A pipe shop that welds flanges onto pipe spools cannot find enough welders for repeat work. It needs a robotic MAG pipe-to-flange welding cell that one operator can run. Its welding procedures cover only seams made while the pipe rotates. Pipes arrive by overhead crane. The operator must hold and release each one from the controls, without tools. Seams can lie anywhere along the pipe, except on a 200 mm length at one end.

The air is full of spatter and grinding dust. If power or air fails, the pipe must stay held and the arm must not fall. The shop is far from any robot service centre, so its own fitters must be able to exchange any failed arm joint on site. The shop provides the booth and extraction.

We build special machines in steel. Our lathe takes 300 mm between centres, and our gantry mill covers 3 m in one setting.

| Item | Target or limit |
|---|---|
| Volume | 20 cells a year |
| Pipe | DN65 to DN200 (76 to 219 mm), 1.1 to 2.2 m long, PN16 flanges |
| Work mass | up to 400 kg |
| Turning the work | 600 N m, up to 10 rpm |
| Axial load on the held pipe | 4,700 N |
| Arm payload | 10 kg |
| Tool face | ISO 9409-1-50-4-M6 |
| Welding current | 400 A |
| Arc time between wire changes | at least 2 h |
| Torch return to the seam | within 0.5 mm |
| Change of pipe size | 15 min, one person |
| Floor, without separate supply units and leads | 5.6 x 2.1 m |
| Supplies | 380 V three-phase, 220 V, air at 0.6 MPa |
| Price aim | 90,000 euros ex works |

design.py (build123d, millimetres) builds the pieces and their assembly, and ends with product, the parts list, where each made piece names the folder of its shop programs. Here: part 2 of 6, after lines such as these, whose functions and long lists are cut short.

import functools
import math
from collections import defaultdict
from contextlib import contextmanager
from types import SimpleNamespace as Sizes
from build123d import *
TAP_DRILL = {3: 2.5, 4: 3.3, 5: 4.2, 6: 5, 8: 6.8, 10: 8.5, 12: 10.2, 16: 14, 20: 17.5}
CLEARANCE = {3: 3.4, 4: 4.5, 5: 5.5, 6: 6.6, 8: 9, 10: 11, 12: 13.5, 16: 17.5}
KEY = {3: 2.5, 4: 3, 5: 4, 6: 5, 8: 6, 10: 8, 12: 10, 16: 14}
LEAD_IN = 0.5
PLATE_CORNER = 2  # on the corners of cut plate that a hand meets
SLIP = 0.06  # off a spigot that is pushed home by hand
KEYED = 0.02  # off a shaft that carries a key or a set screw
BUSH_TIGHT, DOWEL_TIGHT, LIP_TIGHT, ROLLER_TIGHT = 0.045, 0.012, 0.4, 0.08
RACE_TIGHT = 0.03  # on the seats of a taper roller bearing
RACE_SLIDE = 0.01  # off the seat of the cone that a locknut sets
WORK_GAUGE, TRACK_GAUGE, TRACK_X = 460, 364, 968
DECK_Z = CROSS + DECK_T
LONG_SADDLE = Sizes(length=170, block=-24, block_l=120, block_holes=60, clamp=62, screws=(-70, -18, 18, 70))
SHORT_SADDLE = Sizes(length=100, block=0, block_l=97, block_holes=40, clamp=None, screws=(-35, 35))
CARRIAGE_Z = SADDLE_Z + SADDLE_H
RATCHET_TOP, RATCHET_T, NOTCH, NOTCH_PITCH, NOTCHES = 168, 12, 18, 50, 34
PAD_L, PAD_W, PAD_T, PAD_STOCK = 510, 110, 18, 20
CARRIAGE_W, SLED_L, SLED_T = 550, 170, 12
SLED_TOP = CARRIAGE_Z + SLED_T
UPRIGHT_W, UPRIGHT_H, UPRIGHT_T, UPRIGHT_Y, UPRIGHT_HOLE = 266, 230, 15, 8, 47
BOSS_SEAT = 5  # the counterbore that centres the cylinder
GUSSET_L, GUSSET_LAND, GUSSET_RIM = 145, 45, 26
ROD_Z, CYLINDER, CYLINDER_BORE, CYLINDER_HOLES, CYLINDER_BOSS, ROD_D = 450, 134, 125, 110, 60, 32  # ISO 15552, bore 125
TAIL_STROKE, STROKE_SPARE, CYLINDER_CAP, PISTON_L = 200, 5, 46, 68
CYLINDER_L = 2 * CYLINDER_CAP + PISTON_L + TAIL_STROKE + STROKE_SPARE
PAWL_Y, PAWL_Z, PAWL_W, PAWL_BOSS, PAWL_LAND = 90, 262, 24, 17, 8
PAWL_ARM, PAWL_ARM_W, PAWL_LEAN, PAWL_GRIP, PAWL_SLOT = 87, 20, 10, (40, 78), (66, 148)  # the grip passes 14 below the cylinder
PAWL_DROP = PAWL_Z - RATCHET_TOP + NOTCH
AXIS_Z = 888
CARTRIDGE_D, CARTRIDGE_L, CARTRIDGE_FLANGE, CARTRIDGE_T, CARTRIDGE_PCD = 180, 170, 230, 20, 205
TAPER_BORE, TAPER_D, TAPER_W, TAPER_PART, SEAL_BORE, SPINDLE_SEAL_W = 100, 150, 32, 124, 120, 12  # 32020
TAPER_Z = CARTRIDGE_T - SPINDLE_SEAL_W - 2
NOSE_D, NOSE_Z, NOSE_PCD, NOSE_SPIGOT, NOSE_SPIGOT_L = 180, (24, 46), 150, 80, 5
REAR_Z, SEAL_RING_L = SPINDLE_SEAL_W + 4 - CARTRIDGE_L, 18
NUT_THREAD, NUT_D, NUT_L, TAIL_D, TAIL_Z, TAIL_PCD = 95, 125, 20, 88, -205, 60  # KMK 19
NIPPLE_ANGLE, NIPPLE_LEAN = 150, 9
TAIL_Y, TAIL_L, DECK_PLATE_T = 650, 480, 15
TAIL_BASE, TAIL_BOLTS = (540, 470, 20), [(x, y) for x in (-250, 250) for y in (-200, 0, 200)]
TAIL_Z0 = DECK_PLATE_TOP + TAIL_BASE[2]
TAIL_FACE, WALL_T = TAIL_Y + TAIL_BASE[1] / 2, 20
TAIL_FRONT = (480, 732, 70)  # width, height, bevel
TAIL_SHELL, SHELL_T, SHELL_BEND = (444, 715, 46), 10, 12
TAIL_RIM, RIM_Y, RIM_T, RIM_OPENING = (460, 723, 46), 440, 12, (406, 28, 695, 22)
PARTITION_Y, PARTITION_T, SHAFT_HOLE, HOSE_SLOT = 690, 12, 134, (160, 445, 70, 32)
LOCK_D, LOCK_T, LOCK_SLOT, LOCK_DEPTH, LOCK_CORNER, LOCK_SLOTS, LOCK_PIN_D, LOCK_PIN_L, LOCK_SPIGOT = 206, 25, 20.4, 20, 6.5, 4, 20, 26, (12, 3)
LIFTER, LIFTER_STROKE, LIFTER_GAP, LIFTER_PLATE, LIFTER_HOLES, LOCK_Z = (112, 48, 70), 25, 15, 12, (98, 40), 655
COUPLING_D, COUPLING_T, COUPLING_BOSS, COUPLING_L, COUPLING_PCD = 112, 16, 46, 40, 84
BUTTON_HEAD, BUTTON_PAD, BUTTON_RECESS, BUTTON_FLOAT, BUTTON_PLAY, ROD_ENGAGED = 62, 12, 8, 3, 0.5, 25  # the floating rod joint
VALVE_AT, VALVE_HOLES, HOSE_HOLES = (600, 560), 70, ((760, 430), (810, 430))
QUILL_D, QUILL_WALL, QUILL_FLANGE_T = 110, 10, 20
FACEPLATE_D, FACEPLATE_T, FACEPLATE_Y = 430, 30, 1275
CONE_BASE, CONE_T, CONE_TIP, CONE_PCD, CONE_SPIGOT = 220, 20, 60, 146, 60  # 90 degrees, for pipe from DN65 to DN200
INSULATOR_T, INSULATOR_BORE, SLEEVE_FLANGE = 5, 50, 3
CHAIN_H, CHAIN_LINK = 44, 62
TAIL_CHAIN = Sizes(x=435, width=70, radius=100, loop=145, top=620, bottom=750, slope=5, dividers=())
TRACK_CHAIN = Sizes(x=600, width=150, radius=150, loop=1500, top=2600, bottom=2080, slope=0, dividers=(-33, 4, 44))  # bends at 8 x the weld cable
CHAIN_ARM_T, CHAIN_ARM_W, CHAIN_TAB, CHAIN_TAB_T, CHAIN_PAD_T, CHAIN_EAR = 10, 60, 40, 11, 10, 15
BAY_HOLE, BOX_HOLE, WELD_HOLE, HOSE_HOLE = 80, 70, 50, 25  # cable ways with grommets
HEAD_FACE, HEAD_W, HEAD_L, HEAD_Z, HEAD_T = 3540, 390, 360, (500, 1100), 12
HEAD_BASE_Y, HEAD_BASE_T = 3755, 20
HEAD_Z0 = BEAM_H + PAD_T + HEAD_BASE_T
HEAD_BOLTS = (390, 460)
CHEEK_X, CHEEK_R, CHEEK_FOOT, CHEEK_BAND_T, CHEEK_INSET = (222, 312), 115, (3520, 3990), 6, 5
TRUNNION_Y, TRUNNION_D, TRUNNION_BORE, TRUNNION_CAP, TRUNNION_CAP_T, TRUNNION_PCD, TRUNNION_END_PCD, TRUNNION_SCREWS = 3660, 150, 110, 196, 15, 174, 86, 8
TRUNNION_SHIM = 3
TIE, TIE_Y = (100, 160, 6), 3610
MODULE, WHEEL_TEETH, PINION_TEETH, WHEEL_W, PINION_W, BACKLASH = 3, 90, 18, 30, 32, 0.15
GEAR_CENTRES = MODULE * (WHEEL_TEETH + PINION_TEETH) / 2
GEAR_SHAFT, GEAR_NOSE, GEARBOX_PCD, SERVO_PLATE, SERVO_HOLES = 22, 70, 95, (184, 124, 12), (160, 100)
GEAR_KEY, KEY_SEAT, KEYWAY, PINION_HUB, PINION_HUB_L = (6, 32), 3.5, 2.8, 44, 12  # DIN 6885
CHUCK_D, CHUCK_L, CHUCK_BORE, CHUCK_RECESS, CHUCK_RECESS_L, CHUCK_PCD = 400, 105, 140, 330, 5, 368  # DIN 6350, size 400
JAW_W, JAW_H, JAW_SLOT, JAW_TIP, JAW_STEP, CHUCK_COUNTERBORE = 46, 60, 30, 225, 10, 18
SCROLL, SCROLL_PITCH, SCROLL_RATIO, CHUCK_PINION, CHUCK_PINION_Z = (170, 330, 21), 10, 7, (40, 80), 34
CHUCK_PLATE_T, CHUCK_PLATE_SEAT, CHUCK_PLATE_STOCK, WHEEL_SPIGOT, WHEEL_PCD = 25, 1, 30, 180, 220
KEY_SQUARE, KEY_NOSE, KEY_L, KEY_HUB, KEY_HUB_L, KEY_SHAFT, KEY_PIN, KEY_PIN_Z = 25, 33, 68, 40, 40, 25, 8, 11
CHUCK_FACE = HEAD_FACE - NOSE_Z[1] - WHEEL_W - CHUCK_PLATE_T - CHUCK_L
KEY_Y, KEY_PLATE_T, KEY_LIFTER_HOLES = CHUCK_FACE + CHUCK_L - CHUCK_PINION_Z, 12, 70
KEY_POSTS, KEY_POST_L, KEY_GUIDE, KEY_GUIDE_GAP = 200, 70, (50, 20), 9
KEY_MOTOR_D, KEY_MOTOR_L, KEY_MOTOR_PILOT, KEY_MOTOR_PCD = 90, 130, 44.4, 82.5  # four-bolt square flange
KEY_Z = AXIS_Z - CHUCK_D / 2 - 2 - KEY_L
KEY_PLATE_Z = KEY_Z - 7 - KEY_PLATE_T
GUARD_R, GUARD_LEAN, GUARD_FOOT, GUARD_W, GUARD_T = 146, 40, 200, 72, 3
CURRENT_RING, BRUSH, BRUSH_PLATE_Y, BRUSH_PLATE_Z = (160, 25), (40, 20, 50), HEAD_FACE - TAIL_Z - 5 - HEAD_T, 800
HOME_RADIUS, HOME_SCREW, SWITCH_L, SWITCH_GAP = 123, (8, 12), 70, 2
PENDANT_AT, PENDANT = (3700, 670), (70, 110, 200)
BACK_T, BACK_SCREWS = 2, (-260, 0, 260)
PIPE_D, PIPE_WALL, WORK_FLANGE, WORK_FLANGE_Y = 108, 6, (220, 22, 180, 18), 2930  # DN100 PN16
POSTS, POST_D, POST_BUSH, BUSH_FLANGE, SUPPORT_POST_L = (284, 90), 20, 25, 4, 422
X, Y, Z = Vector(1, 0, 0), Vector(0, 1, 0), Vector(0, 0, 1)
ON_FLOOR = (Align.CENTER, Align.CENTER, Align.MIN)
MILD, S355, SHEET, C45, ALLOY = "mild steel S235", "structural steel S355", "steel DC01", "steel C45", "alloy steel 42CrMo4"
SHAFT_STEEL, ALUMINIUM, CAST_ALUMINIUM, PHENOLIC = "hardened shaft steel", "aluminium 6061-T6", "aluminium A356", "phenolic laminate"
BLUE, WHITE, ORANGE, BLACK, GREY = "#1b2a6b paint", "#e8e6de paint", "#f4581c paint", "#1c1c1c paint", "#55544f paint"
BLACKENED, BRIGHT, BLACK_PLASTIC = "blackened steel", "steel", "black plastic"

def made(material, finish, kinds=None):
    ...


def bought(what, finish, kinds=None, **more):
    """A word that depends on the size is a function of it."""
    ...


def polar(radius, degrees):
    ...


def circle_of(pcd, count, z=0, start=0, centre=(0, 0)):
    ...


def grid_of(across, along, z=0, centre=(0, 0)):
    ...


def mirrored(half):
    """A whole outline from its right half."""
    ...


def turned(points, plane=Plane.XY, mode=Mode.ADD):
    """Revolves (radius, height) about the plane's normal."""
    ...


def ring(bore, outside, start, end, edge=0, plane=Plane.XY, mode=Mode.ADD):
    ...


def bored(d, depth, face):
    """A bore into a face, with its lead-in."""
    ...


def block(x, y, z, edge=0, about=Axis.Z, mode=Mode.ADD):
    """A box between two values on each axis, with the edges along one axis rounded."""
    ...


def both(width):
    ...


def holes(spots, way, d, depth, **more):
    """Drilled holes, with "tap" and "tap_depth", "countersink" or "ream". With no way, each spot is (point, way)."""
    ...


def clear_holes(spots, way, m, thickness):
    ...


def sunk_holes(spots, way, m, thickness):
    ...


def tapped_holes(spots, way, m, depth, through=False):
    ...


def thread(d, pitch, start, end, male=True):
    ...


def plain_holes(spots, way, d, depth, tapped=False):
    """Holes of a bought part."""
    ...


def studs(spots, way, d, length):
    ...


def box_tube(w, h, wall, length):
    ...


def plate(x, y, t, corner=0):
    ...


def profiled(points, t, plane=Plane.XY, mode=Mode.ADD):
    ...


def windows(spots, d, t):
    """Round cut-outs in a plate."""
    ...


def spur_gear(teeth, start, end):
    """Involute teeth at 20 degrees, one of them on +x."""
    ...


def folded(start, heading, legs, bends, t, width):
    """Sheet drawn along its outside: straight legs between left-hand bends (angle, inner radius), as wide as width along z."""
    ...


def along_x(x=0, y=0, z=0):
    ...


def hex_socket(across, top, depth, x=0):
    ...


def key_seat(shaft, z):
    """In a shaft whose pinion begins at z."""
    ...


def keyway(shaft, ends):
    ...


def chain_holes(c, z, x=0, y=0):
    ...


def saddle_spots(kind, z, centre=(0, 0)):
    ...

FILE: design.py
def chain_line(c, depth):
    """A drag chain's side: from its fixed end on the deck, round the loop, to its moving end."""
    radius, centre = c.radius + depth, Vector(0, CHAIN_H / 2 + c.radius)
    turn = [centre + Vector(*polar(radius, a)) for a in (270, 180, 90 + c.slope)]
    run = Vector(*polar(abs(c.top - c.loop) / math.cos(math.radians(c.slope)), c.slope))
    return [Edge.make_line(turn[0] + X * abs(c.bottom - c.loop), turn[0]), Edge.make_three_point_arc(*turn), Edge.make_line(turn[2], turn[2] + run)]


def chain_top(c):
    return DECK_Z + (chain_line(c, CHAIN_H / 2)[2] @ 1).Y


@made(MILD, BLUE)
def make_chain_pad():
    with BuildPart() as part:
        plate(both(25), both(CHAIN_TAB), CHAIN_PAD_T)
        tapped_holes([(0, 0, CHAIN_PAD_T)], -Z, 6, CHAIN_PAD_T, through=True)
    return part.part


def chain_band(c, height, width):
    outer, inner = chain_line(c, height / 2), chain_line(c, -height / 2)
    ends = [Edge.make_line(outer[k] @ u, inner[k] @ u) for k, u in ((0, 0), (2, 1))]
    return Solid.extrude(Pos(0, 0, -width / 2) * Face(Wire(outer + inner + ends)), Z * width)


def chain_name(c):
    return f"closed drag chain {c.width} x {CHAIN_H}, radius {c.radius}, with {'dividers, ' * bool(c.dividers)}end brackets and strain relief"


def chain_ears(c):
    return both(c.width + 2 * CHAIN_EAR)


@bought(chain_name, BLACK_PLASTIC, {"Chain bracket": TAIL_CHAIN, "Track chain bracket": TRACK_CHAIN}, material="PA6", grams=lambda c: c.width * 3 // 7)
def make_chain_bracket(c):
    side, top, ear = c.width / 2 + 0.3, CHAIN_H + 0.3, chain_ears(c)[1] + 10
    with BuildPart() as part:
        block((-ear, ear), both(CHAIN_TAB), (CHAIN_PAD_T, CHAIN_PAD_T + 5))
        block(both(2 * side + 8), both(CHAIN_TAB), (CHAIN_PAD_T, top + 4))
        block(both(2 * side), both(CHAIN_TAB), (0, top), mode=Mode.SUBTRACT)
        plain_holes([(x, 0, CHAIN_PAD_T) for x in chain_ears(c)], Z, CLEARANCE[6], 5)
    return part.part


@bought(chain_name, BLACK_PLASTIC, {"Tailstock chain": TAIL_CHAIN, "Track chain": TRACK_CHAIN}, material="PA6", grams=lambda c: round((1.1 + c.width / 100) * Wire(chain_line(c, 0)).length))
def make_drag_chain(c):
    middle = Wire(chain_line(c, 0))
    count = int(middle.length // CHAIN_LINK)
    pins = [(k + 0.5) / count for k in range(count)]
    moving, top = c.top - c.loop, chain_top(c) - DECK_Z
    with BuildPart() as part:
        add(chain_band(c, CHAIN_H, c.width - 4))
        joints = [Plane(middle @ (k / count), middle % (k / count), Z).location for k in range(1, count)]
        add([place * Solid.make_box(6, 4, c.width, Plane((-3, side * CHAIN_H / 2 - 2, -c.width / 2))) for place in joints for side in (-1, 1)], mode=Mode.SUBTRACT)
        add(chain_band(c, CHAIN_H - 10, c.width - 14), mode=Mode.SUBTRACT)
        for across in c.dividers:
            add(Pos(0, 0, across) * chain_band(c, CHAIN_H - 8, 2))
        for side in (-1, 1):
            studs([middle @ u + Z * side * (c.width / 2 - 2) for u in pins], Z * side, 14, 2)
        block((moving - 25, moving + CHAIN_TAB), (top - CHAIN_TAB_T, top), both(c.width - 4))
        plain_holes([(moving + CHAIN_TAB / 2, top, p.X) for p in chain_holes(c, 0)], -Y, 6, CHAIN_TAB_T, tapped=True)
    return part.part


# ================================================================ anchor and clamp cylinder
def sled_spots(z):
    return [p for x in both(WORK_GAUGE) for p in saddle_spots(LONG_SADDLE, z, (x, 0))]


@made(MILD, WHITE)
def make_anchor_plate():
    with BuildPart() as part:
        plate(both(CARRIAGE_W + 2), both(SLED_L), SLED_T, 3)
        block(both(RATCHET_T + 1), [y - SLED_L / 2 for y in PAWL_SLOT], (0, SLED_T), 3, mode=Mode.SUBTRACT)  # for the pawl's arm
        clear_holes(sled_spots(SLED_T), -Z, 6, SLED_T)
    return part.part


@made(MILD, WHITE)
def make_anchor_upright():
    centre = (0, ROD_Z - SLED_TOP)
    with BuildPart() as part:
        plate(both(UPRIGHT_W), (0, UPRIGHT_H), UPRIGHT_T)
        windows([centre], UPRIGHT_HOLE, UPRIGHT_T)
        plain_holes([(*centre, UPRIGHT_T)], -Z, CYLINDER_BOSS, BOSS_SEAT)
        clear_holes(grid_of(CYLINDER_HOLES, CYLINDER_HOLES, UPRIGHT_T, centre), -Z, 12, UPRIGHT_T)
    return part.part


@made(MILD, WHITE)
def make_anchor_gusset():
    slope = (UPRIGHT_H - GUSSET_LAND) / (GUSSET_L - GUSSET_LAND)
    long = GUSSET_L - 2 * GUSSET_RIM + 5
    with BuildPart() as part:
        profiled([(0, 0), (GUSSET_L, 0), (GUSSET_L, GUSSET_LAND), (GUSSET_LAND, UPRIGHT_H), (0, UPRIGHT_H)], UPRIGHT_T)
        with BuildSketch() as window:
            Polygon((GUSSET_RIM - 8, GUSSET_RIM + 6), (GUSSET_RIM - 8 + long + 6, GUSSET_RIM + 6), (GUSSET_RIM - 8, GUSSET_RIM + 6 + 0.93 * slope * long), align=None)
            fillet(window.vertices(), 6)
        extrude(amount=UPRIGHT_T, mode=Mode.SUBTRACT)
    return part.part


@made(MILD, WHITE)
def make_pawl_lug():
    with BuildPart() as part:
        profiled(mirrored([(20, -22, 10), (26, CARRIAGE_Z - PAWL_Z)]), SLED_T)
        holes([(0, 0, SLED_T)], -Z, 12.5, SLED_T + 1)
    return part.part


PAWL_ARM_ANGLE = 135 - PAWL_LEAN  # from the strut
PAWL_EYE = polar(PAWL_ARM, PAWL_ARM_ANGLE)


@made(S355, BLACK)
def make_pawl():
    """A strut that drops into the ratchet bar and takes the cylinder's thrust. It bears on a short land in line with its pivot, so the thrust does not lift it.
    Its arm rises through the anchor plate."""
    length = PAWL_DROP * math.sqrt(2)
    with BuildPart() as part:
        with BuildSketch():
            Circle(PAWL_BOSS)
            Polygon((0, 0), (length, 0), (length, PAWL_LAND), (length - 4, PAWL_W), (40, PAWL_W), (0, PAWL_BOSS), align=None)
            SlotCenterPoint(Vector(*PAWL_EYE) / 2, PAWL_EYE, PAWL_ARM_W)
        extrude(amount=RATCHET_T)
        holes([(0, 0, RATCHET_T)], -Z, 12.2, RATCHET_T + 1)
        clear_holes([(*PAWL_EYE, RATCHET_T)], -Z, 8, RATCHET_T)
    return part.part


@made(MILD, BLACKENED)
def make_pawl_grip():
    """Its weight keeps the pawl in its notch; pushed forward it falls past centre and holds the pawl up, so both hands are free to move the anchor."""
    with BuildPart() as part:
        ring(0, PAWL_GRIP[0], 0, PAWL_GRIP[1], 2)
        tapped_holes([(0, 0, 0)], Z, 8, 16)
    return part.part


CLAMP_CYLINDER = "pneumatic cylinder ISO 15552, bore 125, stroke 205, rod end M20 x 1.5, cushioned, with reed switches and a pilot-operated check valve in each port"


@bought(CLAMP_CYLINDER, "aluminium", grams=7200)
def make_cylinder_barrel():
    with BuildPart() as part:
        for start in (0, CYLINDER_L - CYLINDER_CAP):
            block(both(CYLINDER), both(CYLINDER), (start, start + CYLINDER_CAP), 9)
        block(both(CYLINDER - 3), both(CYLINDER - 3), (CYLINDER_CAP, CYLINDER_L - CYLINDER_CAP), 12)
        for turn in range(4):  # sensor grooves
            with Locations(Rot(0, 0, 90 * turn)):
                for x in both(62):
                    block((x - 3, x + 3), (CYLINDER / 2 - 5, CYLINDER), (CYLINDER_CAP, CYLINDER_L - CYLINDER_CAP), mode=Mode.SUBTRACT)
        for ends in ((-4, 1), (CYLINDER_L - 1, CYLINDER_L + 20)):  # centring bosses
            ring(0, CYLINDER_BOSS - 0.1, *ends, LEAD_IN)
        ring(0, CYLINDER_BORE, CYLINDER_CAP, CYLINDER_L - CYLINDER_CAP, mode=Mode.SUBTRACT)
        plain_holes([(0, 0, CYLINDER_CAP)], Z, ROD_D + 0.06, CYLINDER_L)
        plain_holes(grid_of(CYLINDER_HOLES, CYLINDER_HOLES), Z, 12, 20, tapped=True)
        for up, z in ((20, CYLINDER_CAP / 2), (0, CYLINDER_L - CYLINDER_CAP / 2)):  # check valves, each with its tube's outlet
            studs([(CYLINDER / 2 - 1, up, z)], X, 22, 30)
            studs([(CYLINDER / 2 + 18, up, z)], Vector(0, 2, 3), 12, 24)
    return part.part


ROD_TIP = PARTITION_Y - COUPLING_L + ROD_ENGAGED - UPRIGHT_Y - UPRIGHT_T


@bought(CLAMP_CYLINDER, "chrome", grams=3400)
def make_cylinder_rod():
    piston, r = CYLINDER_CAP + TAIL_STROKE, CYLINDER_BORE / 2 - 0.04
    with BuildPart() as part:
        turned([(0, piston), (r, piston), (r, piston + PISTON_L), (ROD_D / 2, piston + PISTON_L), (ROD_D / 2, ROD_TIP - 42), (10, ROD_TIP - 42), (10, ROD_TIP, 1), (0, ROD_TIP)])
        thread(20, 1.5, (0, 0, ROD_TIP - 42), (0, 0, ROD_TIP))
    return part.part


@made(C45, BLACKENED)
def make_rod_button():
    """Pushes the partition with its central pad, and pulls on the coupling with its head. Greased, it slides and rocks between the two, so that the rod takes no side load."""
    head, boss, shoulder = BUTTON_HEAD / 2, COUPLING_BOSS / 2, BUTTON_RECESS - BUTTON_PLAY
    tapped = ROD_ENGAGED + 3
    with BuildPart() as part:
        turned([(0, 0), (BUTTON_PAD / 2, 0), (BUTTON_PAD / 2 + BUTTON_PLAY, BUTTON_PLAY), (head, BUTTON_PLAY, LEAD_IN), (head, shoulder, LEAD_IN), (boss, shoulder), (boss, COUPLING_L, 2), (0, COUPLING_L)])
        holes([(0, 0, COUPLING_L)], -Z, 18.5, tapped + 3, tap=20, tap_depth=tapped, pitch=1.5)
        thread(20, 1.5, (0, 0, COUPLING_L), (0, 0, COUPLING_L - tapped), male=False)
        holes([(0, -boss, (COUPLING_T + COUPLING_L) / 2)], Y, 6, 6)  # for the DIN 1810 B hook spanner that holds it against the rod's nut
    return part.part


@made(C45, BLACKENED)
def make_rod_coupling():
    bore, recess = COUPLING_BOSS / 2 + BUTTON_FLOAT, BUTTON_HEAD / 2 + BUTTON_FLOAT
    with BuildPart() as part:
        turned([(recess, 0, LEAD_IN), (COUPLING_D / 2, 0, 1), (COUPLING_D / 2, COUPLING_T, 2), (bore, COUPLING_T, LEAD_IN), (bore, BUTTON_RECESS, LEAD_IN), (recess, BUTTON_RECESS)])
        clear_holes(circle_of(COUPLING_PCD, 4, COUPLING_T, 45), -Z, 8, COUPLING_T)
    return part.part


# ================================================================ spindle cartridge, the same in headstock and tailstock
def cartridge_spots(z, centre=(0, 0)):
    return circle_of(CARTRIDGE_PCD, 6, z, 0, centre)


def grease_way(radius):
    """Where the grease hole crosses a radius, and its way inward: from the flange's rim to between front seal and bearing."""
    rise = math.tan(math.radians(NIPPLE_LEAN))
    return Vector(*polar(radius, NIPPLE_ANGLE), CARTRIDGE_T / 2 + (radius - CARTRIDGE_FLANGE / 2) * rise), -Vector(*polar(1, NIPPLE_ANGLE), rise).normalized()


@made(S355, BLACKENED)
def make_cartridge():
    """Sealed at both ends."""
    seat, body, flange = (TAPER_D - RACE_TIGHT) / 2, (CARTRIDGE_D - 0.1) / 2, CARTRIDGE_FLANGE / 2
    with BuildPart() as part:
        turned([(seat, CARTRIDGE_T, 1), (flange, CARTRIDGE_T, 1), (flange, 0, 1), (body, 0), (body, -CARTRIDGE_L, 1), (seat, -CARTRIDGE_L, 1), (seat, REAR_Z + TAPER_W),
                (seat - 5, REAR_Z + TAPER_W), (seat - 5, TAPER_Z - TAPER_W), (seat, TAPER_Z - TAPER_W)])
        clear_holes(cartridge_spots(CARTRIDGE_T), -Z, 10, CARTRIDGE_T)
        holes([grease_way(flange)], None, TAP_DRILL[6], (CARTRIDGE_FLANGE - TAPER_D) / 2 + 2, tap=6, tap_depth=8)
    return part.part


NUT_FACE = REAR_Z - SEAL_RING_L
NUT_Z = (NUT_FACE - NUT_L - 4, NUT_FACE + 4)
SPINDLE_SEATS = (TAPER_BORE + RACE_TIGHT, TAPER_BORE - RACE_SLIDE)


@made(C45, BRIGHT)
def make_spindle():
    """The front cone is tight on its own width only; the rear cone slides, so that the nut sets the preload."""
    seat, slide, spigot = SPINDLE_SEATS[0] / 2, SPINDLE_SEATS[1] / 2, (NOSE_SPIGOT - SLIP) / 2
    with BuildPart() as part:
        turned([(0, TAIL_Z), (TAIL_D / 2, TAIL_Z, 1), (TAIL_D / 2, NUT_Z[0]), (NUT_THREAD / 2, NUT_Z[0], 1.5), (NUT_THREAD / 2, NUT_Z[1] + 4), (slide, NUT_Z[1] + 4, 1),
                (slide, TAPER_Z - TAPER_W - 2), (seat, TAPER_Z - TAPER_W), (seat, TAPER_Z), (SEAL_BORE / 2, TAPER_Z, 1), (SEAL_BORE / 2, NOSE_Z[0]), (NOSE_D / 2, NOSE_Z[0], 1), (NOSE_D / 2, NOSE_Z[1], 1), (spigot, NOSE_Z[1]),
                (spigot, NOSE_Z[1] + NOSE_SPIGOT_L, 1), (0, NOSE_Z[1] + NOSE_SPIGOT_L)])
        thread(NUT_THREAD, 2, (0, 0, NUT_Z[0]), (0, 0, NUT_Z[1]))
        tapped_holes(circle_of(NOSE_PCD, 6, NOSE_Z[1]), -Z, 12, NOSE_Z[1] - NOSE_Z[0], through=True)
        tapped_holes(circle_of(TAIL_PCD, 4, TAIL_Z, 45), Z, 10, 20)
    return part.part


@made(C45, BRIGHT)
def make_seal_ring():
    """Between rear cone and locknut; the rear seal runs on it."""
    with BuildPart() as part:
        ring(TAPER_BORE + SLIP, SEAL_BORE, 0, SEAL_RING_L, 1)
    return part.part


TAPER_BEARING = "taper roller bearing 32020, 100 x 150 x 32"


@bought(TAPER_BEARING, BRIGHT, material="bearing steel 100Cr6", grams=1200)
def make_bearing_cone():
    """With its rollers; the big end is on z = 0."""
    with BuildPart() as part:
        turned([(TAPER_BORE / 2, 0, 1.5), (TAPER_PART / 2 + 9, 0), (TAPER_PART / 2, TAPER_W - 1), (TAPER_BORE / 2, TAPER_W - 1, 1)])
    return part.part


@bought(TAPER_BEARING, BRIGHT, material="bearing steel 100Cr6", grams=700)
def make_bearing_cup():
    race = lambda z: TAPER_PART / 2 + 9.04 - 9 * z / (TAPER_W - 1)
    with BuildPart() as part:
        turned([(race(6), 6), (TAPER_D / 2, 6), (TAPER_D / 2, TAPER_W, 1.5), (race(TAPER_W), TAPER_W)])
    return part.part


@bought(f"rotary shaft seal {SEAL_BORE} x {TAPER_D} x {SPINDLE_SEAL_W}", "black rubber", material="rubber NBR", grams=110)
def make_spindle_seal():
    lip, rim = SEAL_BORE / 2 - LIP_TIGHT, (TAPER_D + LIP_TIGHT) / 2
    with BuildPart() as part:
        turned([(lip + 4, 0), (rim, 0), (rim, SPINDLE_SEAL_W), (lip + 4, SPINDLE_SEAL_W), (lip, 7), (lip, 4)])
    return part.part


@bought("self-locking bearing locknut KMK 19, M95 x 2", BRIGHT, material=C45, grams=650)
def make_spindle_nut():
    with BuildPart() as part:
        turned([(NUT_THREAD / 2, 0), (NUT_D / 2, 0, 1), (NUT_D / 2, NUT_L - 4), (NUT_D / 2 - 6, NUT_L), (NUT_THREAD / 2, NUT_L)])
        with PolarLocations(NUT_D / 2, 4):
            Box(8, 10, NUT_L, align=ON_FLOOR, mode=Mode.SUBTRACT)
        thread(NUT_THREAD, 2, (0, 0, 0), (0, 0, NUT_L), male=False)
    return part.part


# ================================================================ tailstock
def saddle_places(gauge, start, end, inset=0):
    half = SHORT_SADDLE.length / 2 + inset
    return [(SHORT_SADDLE, x, y) for x in both(gauge) for y in (start + half, end - half)]


def deck_spots(places):
    return [p for kind, *centre in places for p in saddle_spots(kind, DECK_PLATE_T, centre)]


TAIL_SADDLES = saddle_places(WORK_GAUGE, *both(TAIL_L))


@made(MILD, BLACK)
def make_tailstock_carriage():
    with BuildPart() as part:
        plate(both(CARRIAGE_W + 2), both(TAIL_L), DECK_PLATE_T, 3)
        sunk_holes(deck_spots(TAIL_SADDLES), -Z, 6, DECK_PLATE_T)
        tapped_holes([(*p, DECK_PLATE_T) for p in TAIL_BOLTS], -Z, 12, DECK_PLATE_T, through=True)
    return part.part


@made(MILD, WHITE)
def make_tailstock_base():
    with BuildPart() as part:
        plate(both(TAIL_BASE[0]), both(TAIL_BASE[1]), TAIL_BASE[2], 4)
        clear_holes([(*p, TAIL_BASE[2]) for p in TAIL_BOLTS], -Z, 12, TAIL_BASE[2])
    return part.part


def bevelled(width, height, bevel, bottom=0):
    return mirrored([(width / 2, bottom), (width / 2, height, bevel)])


def spindle_wall(height):
    """The cartridge's seat in a wall, at a height above its lower edge."""
    windows([(0, height)], CARTRIDGE_D, WALL_T)
    tapped_holes(cartridge_spots(WALL_T, (0, height)), -Z, 10, WALL_T, through=True)


@made(MILD, WHITE)
def make_tailstock_front():
    with BuildPart() as part:
        profiled(bevelled(*TAIL_FRONT), WALL_T)
        spindle_wall(AXIS_Z - TAIL_Z0)
    return part.part


SHELL_L = TAIL_FACE - WALL_T - RIM_Y - RIM_T


def valve_spots():
    return [Vector(TAIL_SHELL[0] / 2 - SHELL_T, VALVE_AT[1] - TAIL_Z0, TAIL_FACE - WALL_T - VALVE_AT[0] + z) for z in both(VALVE_HOLES)]


@made(MILD, WHITE, {"Tailstock near side": False, "Tailstock far side": True})
def make_tailstock_side(far):
    width, height, bevel = TAIL_SHELL
    back = (SHELL_BEND + SHELL_T) * math.tan(math.radians(22.5))
    with BuildPart() as part:
        folded((width / 2, 0), 90, [height - bevel - back, bevel * math.sqrt(2) - 2 * back, width / 2 - bevel - back], [(45, SHELL_BEND)] * 2, SHELL_T, SHELL_L)
        if far:
            tapped_holes(valve_spots(), X, 5, SHELL_T, through=True)
            holes([(width / 2, z - TAIL_Z0, TAIL_FACE - WALL_T - y) for y, z in HOSE_HOLES], -X, HOSE_HOLE, SHELL_T + 1)
    return part.part


def rim_spots():
    """In the rim's sill and head."""
    _, sill, top, _ = RIM_OPENING
    return [Vector(side * 150, z, RIM_T) for side in (-1, 1) for z in (sill / 2, top + 9)]


@made(MILD, WHITE)
def make_tailstock_rim():
    width, sill, top, bevel = RIM_OPENING
    x = (width + TAIL_RIM[0]) / 4 - 7
    with BuildPart() as part:
        profiled(bevelled(*TAIL_RIM), RIM_T)
        profiled(bevelled(width, top, bevel, sill), RIM_T, mode=Mode.SUBTRACT)
        tapped_holes([(side * x, z, RIM_T) for side in (-1, 1) for z in (120, 370, 620)], -Z, 5, 8)
        tapped_holes(rim_spots(), -Z, 5, RIM_T, through=True)  # these also hold it down while its edges are broken
    return part.part


def lifter_spots(bottom, z):
    return grid_of(*LIFTER_HOLES, z, (0, bottom + LIFTER[2] / 2))


@made(MILD, WHITE)
def make_tailstock_partition():
    width, height, bevel = TAIL_SHELL
    with BuildPart() as part:
        profiled(bevelled(width - 2 * SHELL_T, height - SHELL_T, bevel - 4), PARTITION_T)
        windows([(0, AXIS_Z - TAIL_Z0)], SHAFT_HOLE, PARTITION_T)
        with BuildSketch():
            with Locations((HOSE_SLOT[0], HOSE_SLOT[1] - TAIL_Z0)):
                SlotOverall(*HOSE_SLOT[2:])
        extrude(amount=PARTITION_T, mode=Mode.SUBTRACT)
        tapped_holes(lifter_spots(LOCK_Z - TAIL_Z0, PARTITION_T), -Z, 6, PARTITION_T, through=True)
        tapped_holes(circle_of(COUPLING_PCD, 4, PARTITION_T, 45, (0, ROD_Z - TAIL_Z0)), -Z, 8, PARTITION_T, through=True)
    return part.part


CHAIN_ARM_L = TAIL_CHAIN.x + TAIL_CHAIN.width / 2 - TAIL_SHELL[0] / 2


@made(MILD, WHITE)
def make_chain_arm():
    with BuildPart() as part:
        plate((0, CHAIN_ARM_L), both(CHAIN_ARM_W), CHAIN_ARM_T)
        clear_holes(chain_holes(TAIL_CHAIN, CHAIN_ARM_T, CHAIN_ARM_L - TAIL_CHAIN.width / 2), -Z, 6, CHAIN_ARM_T)
    return part.part


@made(C45, BLACKENED)
def make_lock_disc():
    with BuildPart() as part:
        ring(20, LOCK_D, 0, LOCK_T, 1)
        with BuildSketch():
            with PolarLocations(LOCK_D / 2, LOCK_SLOTS):
                RectangleRounded(2 * LOCK_DEPTH, LOCK_SLOT, LOCK_CORNER)
        extrude(amount=LOCK_T, mode=Mode.SUBTRACT)
        clear_holes(circle_of(TAIL_PCD, 4, LOCK_T, 45), -Z, 10, LOCK_T)
    return part.part


@made(ALLOY, BLACKENED)
def make_lock_pin():
    spigot, end = (LOCK_SPIGOT[0] - SLIP) / 2, LEAD_IN - LOCK_SPIGOT[1]
    with BuildPart() as part:
        turned([(0, end), (spigot, end, LEAD_IN), (spigot, 0, 0.4), (LOCK_PIN_D / 2, 0), (LOCK_PIN_D / 2, LOCK_PIN_L - 8), (LOCK_PIN_D / 2 - 3, LOCK_PIN_L), (0, LOCK_PIN_L)])
        sunk_holes([(0, 0, LOCK_PIN_L)], -Z, 5, LOCK_PIN_L - end)
    return part.part


GUIDED_CYLINDER = "guided pneumatic cylinder, bore 32, stroke 25, with reed switches"
LIFTER_TOP = LIFTER[2] + LIFTER_GAP + LIFTER_PLATE


@bought(GUIDED_CYLINDER, "aluminium", grams=900)
def make_lifter_body():
    with BuildPart() as part:
        plate(both(LIFTER[0]), both(LIFTER[1]), LIFTER[2], 3)
        for x in (-42, -22, 22, 42):  # sensor and mounting grooves
            for y in both(LIFTER[1]):
                block((x - 2, x + 2), (y - 3, y + 3), (0, LIFTER[2]), mode=Mode.SUBTRACT)
        plain_holes([(x, 0, 0) for x in both(68)], Z, 16.06, LIFTER[2])
        plain_holes([(0, 0, 10)], Z, 32, LIFTER_STROKE + 12)
        plain_holes([(0, 0, 10)], Z, 14.06, LIFTER[2])
        plain_holes([(p.X, -LIFTER[1] / 2, p.Y) for p in lifter_spots(0, 0)], Y, CLEARANCE[6], LIFTER[1])
    return part.part


@bought(GUIDED_CYLINDER, "chrome", grams=350)
def make_lifter_rods():
    with BuildPart() as part:
        block(both(84), both(20), (LIFTER_TOP - LIFTER_PLATE - 3, LIFTER_TOP - LIFTER_PLATE))
        studs([(x, 0, 2) for x in both(68)], Z, 16, LIFTER_TOP - LIFTER_PLATE - 3)
        turned([(0, 10), (15.96, 10), (15.96, 22), (7, 22), (7, LIFTER_TOP - LIFTER_PLATE - 1), (0, LIFTER_TOP - LIFTER_PLATE - 1)])
    return part.part


@bought(GUIDED_CYLINDER, BLACKENED, grams=400)
def make_lifter_plate():
    with BuildPart() as part:
        block(both(LIFTER[0]), both(LIFTER[1] - 4), (LIFTER_TOP - LIFTER_PLATE, LIFTER_TOP), 3)
        bored(*LOCK_SPIGOT, Plane.XY.offset(LIFTER_TOP))
        plain_holes([(0, 0, LIFTER_TOP - LOCK_SPIGOT[1])], -Z, 5, LIFTER_PLATE - LOCK_SPIGOT[1], tapped=True)
        plain_holes([(x, 0, LIFTER_TOP) for x in both(KEY_LIFTER_HOLES)], -Z, 8, LIFTER_PLATE, tapped=True)
    return part.part


# With no current both valves spring to centre, and the pilot checks lock each cylinder where it stands.
VALVES = "manifold with two 5/3 exhaust-centre double-solenoid valves 24 V 3 W, flow restrictors, pilot checks for the lock cylinder and a pressure regulator for the clamp cylinder"


@bought(VALVES, "aluminium", grams=700)
def make_valve_manifold():
    with BuildPart() as part:
        plate(both(VALVE_HOLES + 16), both(60), 16, 3)
        for x in both(28):
            block((x - 11, x + 11), both(60), (16, 50), 2)
            studs([(x, y, 50) for y in both(26)], Z, 13, 12)
        studs([(24, 18, 36)], X, 14, 26)  # the clamp cylinder's regulator
        plain_holes([(x, 0, 0) for x in both(VALVE_HOLES)], Z, CLEARANCE[5], 16)
    return part.part


@bought(VALVES, BLACK_PLASTIC, grams=90)
def make_valve_coil():
    with BuildPart() as part:
        block(both(22), (30, 72), (18, 48), 3)
        block(both(24), (44, 72), (48, 72), 3)
    return part.part


@made(S355, GREY)
def make_quill_flange():
    with BuildPart() as part:
        ring(NOSE_SPIGOT, NOSE_D, 0, QUILL_FLANGE_T, 1)
        clear_holes(circle_of(NOSE_PCD, 6, QUILL_FLANGE_T), -Z, 12, QUILL_FLANGE_T)
    return part.part


QUILL_L = FACEPLATE_Y - TAIL_FACE - NOSE_Z[1] - QUILL_FLANGE_T


@made(MILD, GREY)
def make_quill():
    """The lathe takes 300 between centres, so the tail spindle's long nose is a welded piece of its own"""
    with BuildPart() as part:
        ring(QUILL_D - 2 * QUILL_WALL, QUILL_D, 0, QUILL_L)
    return part.part


@made(MILD, GREY)
def make_faceplate():
    with BuildPart() as part:
        ring(CONE_SPIGOT, FACEPLATE_D, 0, FACEPLATE_T)
        clear_holes(circle_of(CONE_PCD, 4, FACEPLATE_T, 45), -Z, 12, FACEPLATE_T)
    return part.part

@made(PHENOLIC, "#5a3a1e plastic")
def make_cone_insulator():
    """With the sleeves on its screws it keeps weld current out of the tailstock's bearings and guides."""
    spigot, bore = (CONE_SPIGOT - 0.1) / 2, INSULATOR_BORE / 2
    with BuildPart() as part:
        turned([(bore, -8, LEAD_IN), (spigot, -8, 1), (spigot, 0), (CONE_BASE / 2, 0, LEAD_IN), (CONE_BASE / 2, INSULATOR_T, LEAD_IN), (bore, INSULATOR_T, LEAD_IN)])
        clear_holes(circle_of(CONE_PCD, 4, INSULATOR_T, 45), -Z, 10, INSULATOR_T)
    return part.part


@bought(f"insulating flanged sleeve for M10, 13 x {FACEPLATE_T}, glass laminate", "#5a3a1e plastic", material=PHENOLIC, grams=4)
def make_insulating_sleeve():
    with BuildPart() as part:
        turned([(5.2, -SLEEVE_FLANGE), (11, -SLEEVE_FLANGE), (11, 0), (6.6, 0), (6.6, FACEPLATE_T - 0.5, LEAD_IN), (5.2, FACEPLATE_T - 0.5)])
    return part.part


@made(C45, BRIGHT)
def make_centring_cone():
    spigot, tip = (INSULATOR_BORE - 0.1) / 2, CONE_T + (CONE_BASE - CONE_TIP) / 2
    with BuildPart() as part:
        turned([(0, -8), (spigot, -8, 1), (spigot, 0), (CONE_BASE / 2, 0, 1), (CONE_BASE / 2, CONE_T), (CONE_TIP / 2, tip), (0, tip)])
        tapped_holes(circle_of(CONE_PCD, 4, 0, 45), Z, 10, CONE_T)
    return part.part


# ================================================================ headstock
HEAD_H, HEAD_AXIS = HEAD_Z[1] - HEAD_Z[0], AXIS_Z - HEAD_Z[0]
KEY_LIFTER_Z = KEY_PLATE_Z - LIFTER_TOP


@made(MILD, WHITE)
def make_headstock_base():
    with BuildPart() as part:
        plate(both(2 * CHEEK_X[1] + 16), both(PAD_L), HEAD_BASE_T, 5)
        windows([(0, 140)], 120, HEAD_BASE_T)  # cable way
        clear_holes(grid_of(*HEAD_BOLTS, HEAD_BASE_T), -Z, 12, HEAD_BASE_T)
    return part.part


CHEEK_H = AXIS_Z - HEAD_Z0


def cheek_lean(foot):
    """The angle from the trunnion to where a straight edge from this foot meets the cheek's round top."""
    run = foot - TRUNNION_Y
    return math.degrees(math.atan2(-CHEEK_H, run) + math.copysign(math.acos(CHEEK_R / math.hypot(run, CHEEK_H)), run)) % 360


def pendant_spots(z):
    return [Vector(PENDANT_AT[0] - TRUNNION_Y, PENDANT_AT[1] - AXIS_Z + y, z) for y in both(PENDANT[2] + 16)]


def cheek_clamp_spots(z):
    """Holes that hold a cheek plate down while its edges are broken; the inner plate's lie behind the spindle box"""
    return [*circle_of(TRUNNION_PCD, 4, z), *pendant_spots(z)]


@made(MILD, WHITE, {"Cheek inner plate": False, "Cheek outer plate": True})
def make_cheek_plate(outer):
    front, rear = ((foot - TRUNNION_Y, -CHEEK_H) for foot in CHEEK_FOOT)
    with BuildPart() as part:
        with BuildSketch():
            with BuildLine():
                top = ThreePointArc(polar(CHEEK_R, cheek_lean(CHEEK_FOOT[1])), (0, CHEEK_R), polar(CHEEK_R, cheek_lean(CHEEK_FOOT[0])))
                Polyline(top @ 1, front, rear, top @ 0)
            make_face()
        extrude(amount=HEAD_T)
        fillet(part.edges().filter_by(Axis.Z).group_by(Axis.Y)[0], PLATE_CORNER)
        windows([(0, 0)], TRUNNION_D if outer else TRUNNION_D + 3, HEAD_T)  # the two outer plates are bored in line
        if outer:
            tapped_holes(circle_of(TRUNNION_PCD, TRUNNION_SCREWS, HEAD_T), -Z, 10, HEAD_T, through=True)
            tapped_holes(pendant_spots(HEAD_T), -Z, 5, HEAD_T, through=True)
        else:
            clear_holes(cheek_clamp_spots(HEAD_T), -Z, 6, HEAD_T)
    return part.part


@made(MILD, WHITE)
def make_cheek_band():
    rear, front, radius = cheek_lean(CHEEK_FOOT[1]), cheek_lean(CHEEK_FOOT[0]), CHEEK_R - CHEEK_INSET
    legs = [(CHEEK_H + r * math.sin(math.radians(a))) / abs(math.cos(math.radians(a))) for a in (rear, front) for r in (radius - CHEEK_BAND_T,)]
    start = Vector(*polar(radius, rear)) - Vector(*polar(legs[0], rear + 90))
    with BuildPart() as part:
        folded((start.X, start.Y), rear + 90, legs, [(front - rear, radius - CHEEK_BAND_T)], CHEEK_BAND_T, CHEEK_X[1] - CHEEK_X[0] - 2 * HEAD_T)
    return part.part


@made(MILD, WHITE)
def make_cheek_tie():
    with BuildPart() as part:
        box_tube(*TIE, 2 * CHEEK_X[0])
        holes([(TIE[0] / 2, 0, CHEEK_X[0])], -X, 8, TIE[2] + 1)  # vent
    return part.part


TRUNNION_L = CHEEK_X[1] + TRUNNION_SHIM - HEAD_W / 2
TRUNNION_FLOOR = 23 - TRUNNION_L


@made(S355, BLACKENED)
def make_trunnion():
    """The cell works with its spindle level, in line with the tailstock, so the box is screwed fast and has no tilt drive"""
    r = (TRUNNION_D - 0.1) / 2
    with BuildPart() as part:
        turned([(20, -TRUNNION_L), (r, -TRUNNION_L, 1), (r, 0), (TRUNNION_CAP / 2, 0, 1), (TRUNNION_CAP / 2, TRUNNION_CAP_T, 2), (TRUNNION_BORE / 2, TRUNNION_CAP_T, 2),
                (TRUNNION_BORE / 2, TRUNNION_FLOOR), (20, TRUNNION_FLOOR)])
        clear_holes(circle_of(TRUNNION_PCD, TRUNNION_SCREWS, TRUNNION_CAP_T), -Z, 10, TRUNNION_CAP_T)
        clear_holes(circle_of(TRUNNION_END_PCD, TRUNNION_SCREWS, -TRUNNION_L), Z, 12, TRUNNION_FLOOR + TRUNNION_L)
    return part.part


@made(SHEET, BLACKENED)
def make_trunnion_shim():
    """Cut at assembly from the sheet, 0.5 to 6 thick, that fills what the two weldments leave under the trunnion's cap."""
    with BuildPart() as part:
        ring(TRUNNION_D + 1, TRUNNION_CAP, 0, TRUNNION_SHIM)
        plain_holes(circle_of(TRUNNION_PCD, TRUNNION_SCREWS), Z, CLEARANCE[10], TRUNNION_SHIM)
    return part.part


def switch_hole(spot, t):
    holes([(*spot, t)], -Z, 11, t + 5, tap=12, tap_depth=t + 3, pitch=1)


@made(MILD, WHITE)
def make_spindle_box_front():
    gearbox = (0, HEAD_AXIS - GEAR_CENTRES)
    with BuildPart() as part:
        plate(both(HEAD_W), (0, HEAD_H), WALL_T)
        spindle_wall(HEAD_AXIS)
        windows([gearbox], GEAR_NOSE, WALL_T)
        tapped_holes(grid_of(*SERVO_HOLES, 0, gearbox), Z, 8, WALL_T, through=True)
        tapped_holes(lifter_spots(KEY_LIFTER_Z - HEAD_Z[0], WALL_T), -Z, 6, 14)
        switch_hole((0, HEAD_AXIS + HOME_RADIUS), WALL_T)
    return part.part


@made(MILD, WHITE)
def make_spindle_box_side():
    trunnion = (TRUNNION_Y - HEAD_FACE - WALL_T, HEAD_AXIS)
    with BuildPart() as part:
        plate((0, HEAD_L), (0, HEAD_H), HEAD_T)
        tapped_holes(circle_of(TRUNNION_END_PCD, TRUNNION_SCREWS, HEAD_T, 0, trunnion), -Z, 12, HEAD_T, through=True)
        tapped_holes([(HEAD_L, HEAD_H / 2 + z, HEAD_T / 2) for z in BACK_SCREWS], -X, 5, 10)
    return part.part


BOX_WAY = (110, HEAD_L - 60)


@made(MILD, WHITE, {"Spindle box top": False, "Spindle box floor": True})
def make_spindle_box_lid(floor):
    with BuildPart() as part:
        plate(both(HEAD_W - 2 * HEAD_T), (0, HEAD_L), HEAD_T)
        if floor:
            windows([BOX_WAY], BOX_HOLE, HEAD_T)
    return part.part


def back_spots(z):
    return [Vector(x, y, z) for x in both(HEAD_W - HEAD_T) for y in BACK_SCREWS]


@made(SHEET, WHITE)
def make_spindle_box_back():
    with BuildPart() as part:
        plate(both(HEAD_W + 4), both(HEAD_H), BACK_T, 4)
        with BuildSketch():
            with GridLocations(110, 16, 2, 6):
                SlotOverall(90, 6)  # vents
        extrude(amount=BACK_T, mode=Mode.SUBTRACT)
        plain_holes(back_spots(0), Z, CLEARANCE[5], BACK_T)
    return part.part


def brush_spots(side, z):
    return [Vector(side * (CURRENT_RING[0] / 2 + 30), y, z) for y in both(64)]


@made(MILD, WHITE)
def make_brush_plate():
    with BuildPart() as part:
        plate(both(HEAD_W - 2 * HEAD_T), (BRUSH_PLATE_Z - AXIS_Z, 130), HEAD_T)
        windows([(0, 0)], NUT_D + 25, HEAD_T)  # round the locknut and its socket spanner
        tapped_holes(brush_spots(-1, HEAD_T) + brush_spots(1, HEAD_T), -Z, 6, HEAD_T, through=True)
    return part.part


GUARD_LEG = (GUARD_FOOT + polar(GUARD_R, -GUARD_LEAN)[1]) / math.cos(math.radians(GUARD_LEAN))
GUARD_END = Vector(*polar(GUARD_R, -GUARD_LEAN)) - Vector(*polar(GUARD_LEG, 90 - GUARD_LEAN))


@made(SHEET, WHITE)
def make_gear_guard():
    """With its foot it closes round wheel and pinion; the chuck's back is its lid."""
    with BuildPart() as part:
        folded((GUARD_END.X, GUARD_END.Y), 90 - GUARD_LEAN, [GUARD_LEG] * 2, [(180 + 2 * GUARD_LEAN, GUARD_R - GUARD_T)], GUARD_T, GUARD_W)
        holes([grease_way(GUARD_R + 1)], None, 16, GUARD_T + 4)  # for the grease gun
    return part.part


@made(SHEET, WHITE)
def make_guard_foot():
    with BuildPart() as part:
        plate(both(2 * math.ceil(GUARD_END.X + GUARD_T)), (0, GUARD_W), GUARD_T)
    return part.part


@made(MILD, BLACKENED)
def make_servo_plate():
    """The servo comes out through the back on it, pinion and all, while the chuck stays on."""
    width, height, t = SERVO_PLATE
    with BuildPart() as part:
        plate(both(width), both(height), t, 8)
        windows([(0, 0)], GEAR_NOSE + 1, t)
        sunk_holes(circle_of(GEARBOX_PCD, 4, t, 45), -Z, 8, t)
        clear_holes(grid_of(*SERVO_HOLES, t), -Z, 8, t)
    return part.part


def tip_radius(teeth):
    return MODULE * (teeth + 2) / 2


HOME_SWITCH_Z = NOSE_Z[1] - HOME_SCREW[0] - SWITCH_GAP - SWITCH_L


@made(ALLOY, BRIGHT)
def make_spindle_wheel():
    with BuildPart() as part:
        turned([(NOSE_SPIGOT / 2, 0, 1), (tip_radius(WHEEL_TEETH), 0), (tip_radius(WHEEL_TEETH), WHEEL_W), (WHEEL_SPIGOT / 2 - SLIP, WHEEL_W), (WHEEL_SPIGOT / 2 - SLIP, WHEEL_W + 4, 1), (NOSE_SPIGOT / 2, WHEEL_W + 4, 1)])
        spur_gear(WHEEL_TEETH, 0, WHEEL_W + 4)
        clear_holes(circle_of(NOSE_PCD, 6, WHEEL_W + 4), -Z, 12, WHEEL_W + 4)
        tapped_holes(circle_of(WHEEL_PCD, 6, WHEEL_W), -Z, 12, WHEEL_W, through=True)
        tapped_holes([(0, HOME_RADIUS, 0)], Z, HOME_SCREW[0], HOME_SCREW[1] + 2)  # this screw's head is the home mark
    return part.part


@made(ALLOY, BRIGHT)
def make_spindle_pinion():
    with BuildPart() as part:
        turned([(GEAR_SHAFT / 2, -PINION_HUB_L, LEAD_IN), (PINION_HUB / 2, -PINION_HUB_L, LEAD_IN), (PINION_HUB / 2, 0), (tip_radius(PINION_TEETH), 0), (tip_radius(PINION_TEETH), PINION_W),
                (GEAR_SHAFT / 2, PINION_W, LEAD_IN)])
        spur_gear(PINION_TEETH, -PINION_HUB_L, PINION_W)
        keyway(GEAR_SHAFT, (-PINION_HUB_L, PINION_W))
        tapped_holes([(-PINION_HUB / 2, 0, -PINION_HUB_L / 2)], X, 6, (PINION_HUB - GEAR_SHAFT) / 2, through=True)
    return part.part


SPINDLE_SERVO = "servo gearmotor 1.5 kW 220 V 3000 rpm, 130 square, brake, absolute encoder, planetary gearbox 60:1, 130 N m"
PINION_Z = SERVO_PLATE[2] + WALL_T + NOSE_Z[1] + WHEEL_W - 2 - PINION_W  # from the gearbox's face
SHOULDER_Z, SERVO_PLUGS = PINION_Z - PINION_HUB_L, (200, 262)


@bought(SPINDLE_SERVO, BLACK, grams=13700)
def make_spindle_servo():
    with BuildPart() as part:
        turned([(0, -110), (58, -110), (58, 0, 1), (GEAR_NOSE / 2 - 0.02, 0), (GEAR_NOSE / 2 - 0.02, SHOULDER_Z - 3, 1), (0, SHOULDER_Z - 3)])
        block(both(130), both(130), (-130, -110), 10)
        block(both(130), both(130), (-285, -130), 18)
        ring(0, 100, -320, -285, 3)
        studs([(60, 0, -z) for z in SERVO_PLUGS], X, 28, 35)  # power and encoder plugs
        plain_holes([(0, 0, SHOULDER_Z)], -Z, 30.06, 90)
        plain_holes(circle_of(GEARBOX_PCD, 4, 0, 45), -Z, 8, 16, tapped=True)
    return part.part


@bought(SPINDLE_SERVO, BRIGHT, grams=700)
def make_spindle_gear_shaft():
    r = (GEAR_SHAFT - KEYED) / 2
    with BuildPart() as part:
        turned([(0, SHOULDER_Z - 89.9), (15, SHOULDER_Z - 89.9), (15, SHOULDER_Z), (r, SHOULDER_Z), (r, PINION_Z + PINION_W - 1, LEAD_IN), (0, PINION_Z + PINION_W - 1)])
        key_seat(GEAR_SHAFT, SHOULDER_Z)
    return part.part


CHUCK_SEAT_D, CHUCK_SPIGOT = 2 * tip_radius(WHEEL_TEETH) + 8, CHUCK_RECESS - 2 * SLIP
CHUCK_PLATE_CLAMPS = (CHUCK_SEAT_D + CHUCK_RECESS) / 2


@made(S355, BRIGHT)
def make_chuck_plate():
    """The back plate: the wheel's spigot centres it, and it has the spigot and bolt circle of DIN 6350."""
    face, top = CHUCK_PLATE_SEAT + CHUCK_PLATE_T, CHUCK_PLATE_STOCK
    with BuildPart() as part:
        turned([(WHEEL_SPIGOT / 2, CHUCK_PLATE_SEAT), (CHUCK_SEAT_D / 2, CHUCK_PLATE_SEAT), (CHUCK_SEAT_D / 2, 0), (CHUCK_D / 2, 0), (CHUCK_D / 2, face),
                (CHUCK_SPIGOT / 2, face), (CHUCK_SPIGOT / 2, top, LEAD_IN), (WHEEL_SPIGOT / 2, top)])
        sunk_holes(circle_of(WHEEL_PCD, 6, top), -Z, 12, top)
        tapped_holes(circle_of(CHUCK_PCD, 6), Z, 16, top, through=True)
        clear_holes(circle_of(CHUCK_PLATE_CLAMPS, 6, top), -Z, 8, top)  # by which it is held for milling
    return part.part


CHUCK = "three-jaw scroll chuck 400, DIN 6350, front mounting, with three bevel pinions and two-piece jaws whose racks run in the scroll"
JAWS = (90, 210, 330)
JAW_FLOOR = CHUCK_L - JAW_SLOT


def jaw_section(play):
    side, rib = JAW_W / 2 + play, JAW_W / 2 + 5 + play
    return mirrored([(side, JAW_FLOOR - play), (side, JAW_FLOOR + 8 - play), (rib, JAW_FLOOR + 8 - play), (rib, JAW_FLOOR + 18 + play), (side, JAW_FLOOR + 18 + play), (side, CHUCK_L)])


def pinion_plane(angle):
    """At the outer end of the chuck pinion opposite a jaw, looking inward."""
    inward = Vector(*polar(1, angle))
    return Plane(Z * CHUCK_PINION_Z - inward * (CHUCK_D / 2 - 1), Z, inward)


@bought(CHUCK, "stainless steel", material="cast steel", grams=77500)
def make_chuck():
    with BuildPart() as part:
        turned([(CHUCK_BORE / 2, CHUCK_RECESS_L), (CHUCK_RECESS / 2, CHUCK_RECESS_L), (CHUCK_RECESS / 2, 0), (CHUCK_D / 2, 0, 1), (CHUCK_D / 2, CHUCK_L, 2), (CHUCK_BORE / 2, CHUCK_L, 2)])
        ring(SCROLL[0] - 0.08, SCROLL[1] + 2, JAW_FLOOR - SCROLL[2] - 4, JAW_FLOOR + 0.5, mode=Mode.SUBTRACT)
        for angle in JAWS:
            profiled(jaw_section(0.04), CHUCK_D / 2, along_x().rotated((0, 0, angle)), Mode.SUBTRACT)
            ring(0, CHUCK_PINION[0] + 0.08, -2, CHUCK_PINION[1] + 0.05, plane=pinion_plane(angle), mode=Mode.SUBTRACT)
        plain_holes(circle_of(CHUCK_PCD, 6), Z, CLEARANCE[16], CHUCK_L)
        plain_holes(circle_of(CHUCK_PCD, 6, CHUCK_L), -Z, 25, CHUCK_COUNTERBORE)
    return part.part


@bought(CHUCK, BRIGHT, material=C45, grams=8400)
def make_chuck_scroll():
    """Its spiral and its bevel teeth are not drawn"""
    with BuildPart() as part:
        ring(*SCROLL[:2], JAW_FLOOR - SCROLL[2] + 0.1, JAW_FLOOR - 0.1)
    return part.part


@bought(CHUCK, BLACKENED, material=C45, grams=700)
def make_chuck_pinion():
    with BuildPart() as part:
        ring(0, CHUCK_PINION[0], 0, CHUCK_PINION[1], LEAD_IN)
        block(both(KEY_SQUARE + 0.6), both(KEY_SQUARE + 0.6), (0, 30), mode=Mode.SUBTRACT)
    return part.part


@bought(CHUCK, BRIGHT, material=C45, grams=3600)
def make_chuck_jaw():
    """Opened for DN200, its base swings at a radius of 257, 10 clear of the key drive."""
    grip, top = PIPE_D / 2, CHUCK_L + JAW_H
    with BuildPart() as part:
        profiled(jaw_section(0), CHUCK_D / 2 - grip + JAW_STEP, along_x(grip - JAW_STEP))
        profiled([(grip - JAW_STEP, CHUCK_L), (CHUCK_D / 2, CHUCK_L), (CHUCK_D / 2, CHUCK_L + 1), (JAW_TIP, CHUCK_L + 1), (JAW_TIP, top - 40), (170, top - 40), (170, top - 20), (115, top - 20), (115, top),
                  (grip, top), (grip, CHUCK_L + JAW_STEP), (grip - JAW_STEP, CHUCK_L + JAW_STEP)], JAW_W, Plane.XZ.offset(-JAW_W / 2))
        for x, z in ((88, top), (143, top - 20)):  # the top jaw's screws
            ring(24, 26, -14, 0, plane=Plane((x, 0, z)), mode=Mode.SUBTRACT)
            hex_socket(KEY[16], z, 9, x)
    return part.part


@made(MILD, WHITE)
def make_key_guide():
    """Two of them, with their posts, take the key's torque to the spindle box as a couple of 475 N, so that the air cylinder only lifts."""
    width, t = KEY_GUIDE
    with BuildPart() as part:
        plate(both(width), (-width / 2, HEAD_FACE - KEY_Y), t)
        holes([(0, 0, t)], -Z, POST_BUSH - 0.5, t + 2, ream=POST_BUSH)
    return part.part


@made(MILD, BLACKENED)
def make_key_plate():
    side, tail, half = KEY_POSTS / 2 + 20, HEAD_FACE - 4 - KEY_Y, KEY_MOTOR_D / 2
    with BuildPart() as part:
        profiled(mirrored([(side, -half, 12), (side, half / 2), (LIFTER[0] / 2, tail - LIFTER[1]), (LIFTER[0] / 2, tail, 6)]), KEY_PLATE_T)
        windows([(0, 0)], KEY_MOTOR_PILOT + 0.6, KEY_PLATE_T)
        clear_holes(circle_of(KEY_MOTOR_PCD, 4, KEY_PLATE_T, 45) + [(x, 0, KEY_PLATE_T) for x in both(KEY_POSTS)], -Z, 10, KEY_PLATE_T)
        clear_holes([(x, HEAD_FACE - LIFTER[1] / 2 - KEY_Y, KEY_PLATE_T) for x in both(KEY_LIFTER_HOLES)], -Z, 8, KEY_PLATE_T)
    return part.part


KEY_MOTOR = "hydraulic orbital motor 50 cm3, 14 MPa, 95 N m, shaft 25 with cross hole"


@bought(KEY_MOTOR, BLACK, grams=5000)
def make_key_motor():
    with BuildPart() as part:
        block(both(83), both(83), (-22, 0), 10)
        ring(0, KEY_MOTOR_D, -KEY_MOTOR_L, -22, 2)
        ring(0, KEY_MOTOR_PILOT, 0, 3)
        plain_holes([(0, 0, 3)], -Z, KEY_SHAFT + 0.06, 58)
        plain_holes(circle_of(KEY_MOTOR_PCD, 4, 0, 45), -Z, 10, 16, tapped=True)
    return part.part


@bought(KEY_MOTOR, BRIGHT, grams=350)
def make_key_motor_shaft():
    foot = KEY_Z - KEY_PLATE_Z
    with BuildPart() as part:
        ring(0, KEY_SHAFT - SLIP, -54.9, foot + 24, LEAD_IN)
        plain_holes([(-KEY_SHAFT, 0, foot + KEY_PIN_Z)], X, KEY_PIN, 2 * KEY_SHAFT)
    return part.part


@made(C45, BLACKENED)
def make_chuck_key():
    """Pinned to the motor's shaft; its cone leads the square into the pinion's socket as it turns."""
    with BuildPart() as part:
        turned([(0, 0), (KEY_HUB / 2, 0, 1), (KEY_HUB / 2, KEY_HUB_L, 1), (KEY_NOSE / 2, KEY_HUB_L), (KEY_NOSE / 2, KEY_L, 5), (0, KEY_L)])
        with BuildSketch(Plane.XY.offset(KEY_HUB_L)):
            Circle(KEY_HUB / 2)
            Rectangle(KEY_SQUARE, KEY_SQUARE, mode=Mode.SUBTRACT)
        extrude(amount=KEY_L, mode=Mode.SUBTRACT)
        holes([(-KEY_HUB / 2, 0, KEY_PIN_Z)], X, KEY_PIN, KEY_HUB + 1)
        holes([(0, 0, 0)], Z, KEY_SHAFT + 0.5, 26)
    return part.part


@made("copper", "copper")
def make_current_ring():
    with BuildPart() as part:
        ring(20, CURRENT_RING[0], 0, CURRENT_RING[1], 1)
        clear_holes(circle_of(TAIL_PCD, 4, CURRENT_RING[1], 45), -Z, 10, CURRENT_RING[1])
    return part.part


BRUSH_SET = "sprung weld-current brush 400 A, copper-graphite 40 x 20, in an insulated holder"
BRUSH_Z = HEAD_FACE - TAIL_Z + CURRENT_RING[1] / 2 - BRUSH_PLATE_Y - HEAD_T


@bought(BRUSH_SET, "brass", grams=600)
def make_brush_holder():
    r = CURRENT_RING[0] / 2
    with BuildPart() as part:
        plate((r + 8, r + 72), both(82), 5, 4)
        block((r + 4, r + 72), both(BRUSH[0] + 8), (5, BRUSH_Z + BRUSH[1] / 2 + 4))
        block((r, r + BRUSH[2]), both(BRUSH[0]), (BRUSH_Z - BRUSH[1] / 2, BRUSH_Z + BRUSH[1] / 2), mode=Mode.SUBTRACT)
        plain_holes(brush_spots(1, 0), Z, CLEARANCE[6], 5)
    return part.part


@bought(BRUSH_SET, "copper", grams=200)
def make_brush():
    r = CURRENT_RING[0] / 2
    with BuildPart() as part:
        block((r - 5, r + BRUSH[2]), both(BRUSH[0]), (BRUSH_Z - BRUSH[1] / 2, BRUSH_Z + BRUSH[1] / 2))
        windows([(0, 0)], 2 * r + 0.04, 2 * BRUSH_Z + BRUSH[1])
    return part.part


@bought(f"inductive proximity switch M12 x 1 x {SWITCH_L}, flush, Sn 3 mm, 24 V", "nickel", grams=35)
def make_proximity_switch():
    with BuildPart() as part:
        ring(0, 12, 0, SWITCH_L, LEAD_IN)
        thread(12, 1, (0, 0, 0), (0, 0, SWITCH_L))
    return part.part


PENDANT_UNIT = "control pendant 24 V with two-channel emergency stop"


@bought(PENDANT_UNIT, "#77736c plastic", grams=900)
def make_pendant():
    with BuildPart() as part:
        plate(both(30), both(PENDANT[2] + 32), 3, 5)
        block(both(PENDANT[1]), both(PENDANT[2]), (3, PENDANT[0]), 14)
        studs([(x, y, PENDANT[0]) for x in both(44) for y in (-70, -35, 0)], Z, 22, 7)
        plain_holes([(0, y, 0) for y in both(PENDANT[2] + 16)], Z, CLEARANCE[5], 3)
    return part.part


def mushroom(plane):
    with BuildPart() as part:
        turned([(0, 0), (11, 0), (11, 9), (18, 9), (18, 18, 4), (0, 18)], plane)
    return part.part


@bought(PENDANT_UNIT, "#b3261e plastic", grams=40)
def make_stop_button():
    return mushroom(Plane((0, 55, PENDANT[0])))


# ================================================================ work
CONE_CONTACT = INSULATOR_T + CONE_T + (CONE_BASE - PIPE_D) / 2 + PIPE_WALL
PIPE_Y = (FACEPLATE_Y + FACEPLATE_T + CONE_CONTACT, CHUCK_FACE - JAW_STEP)
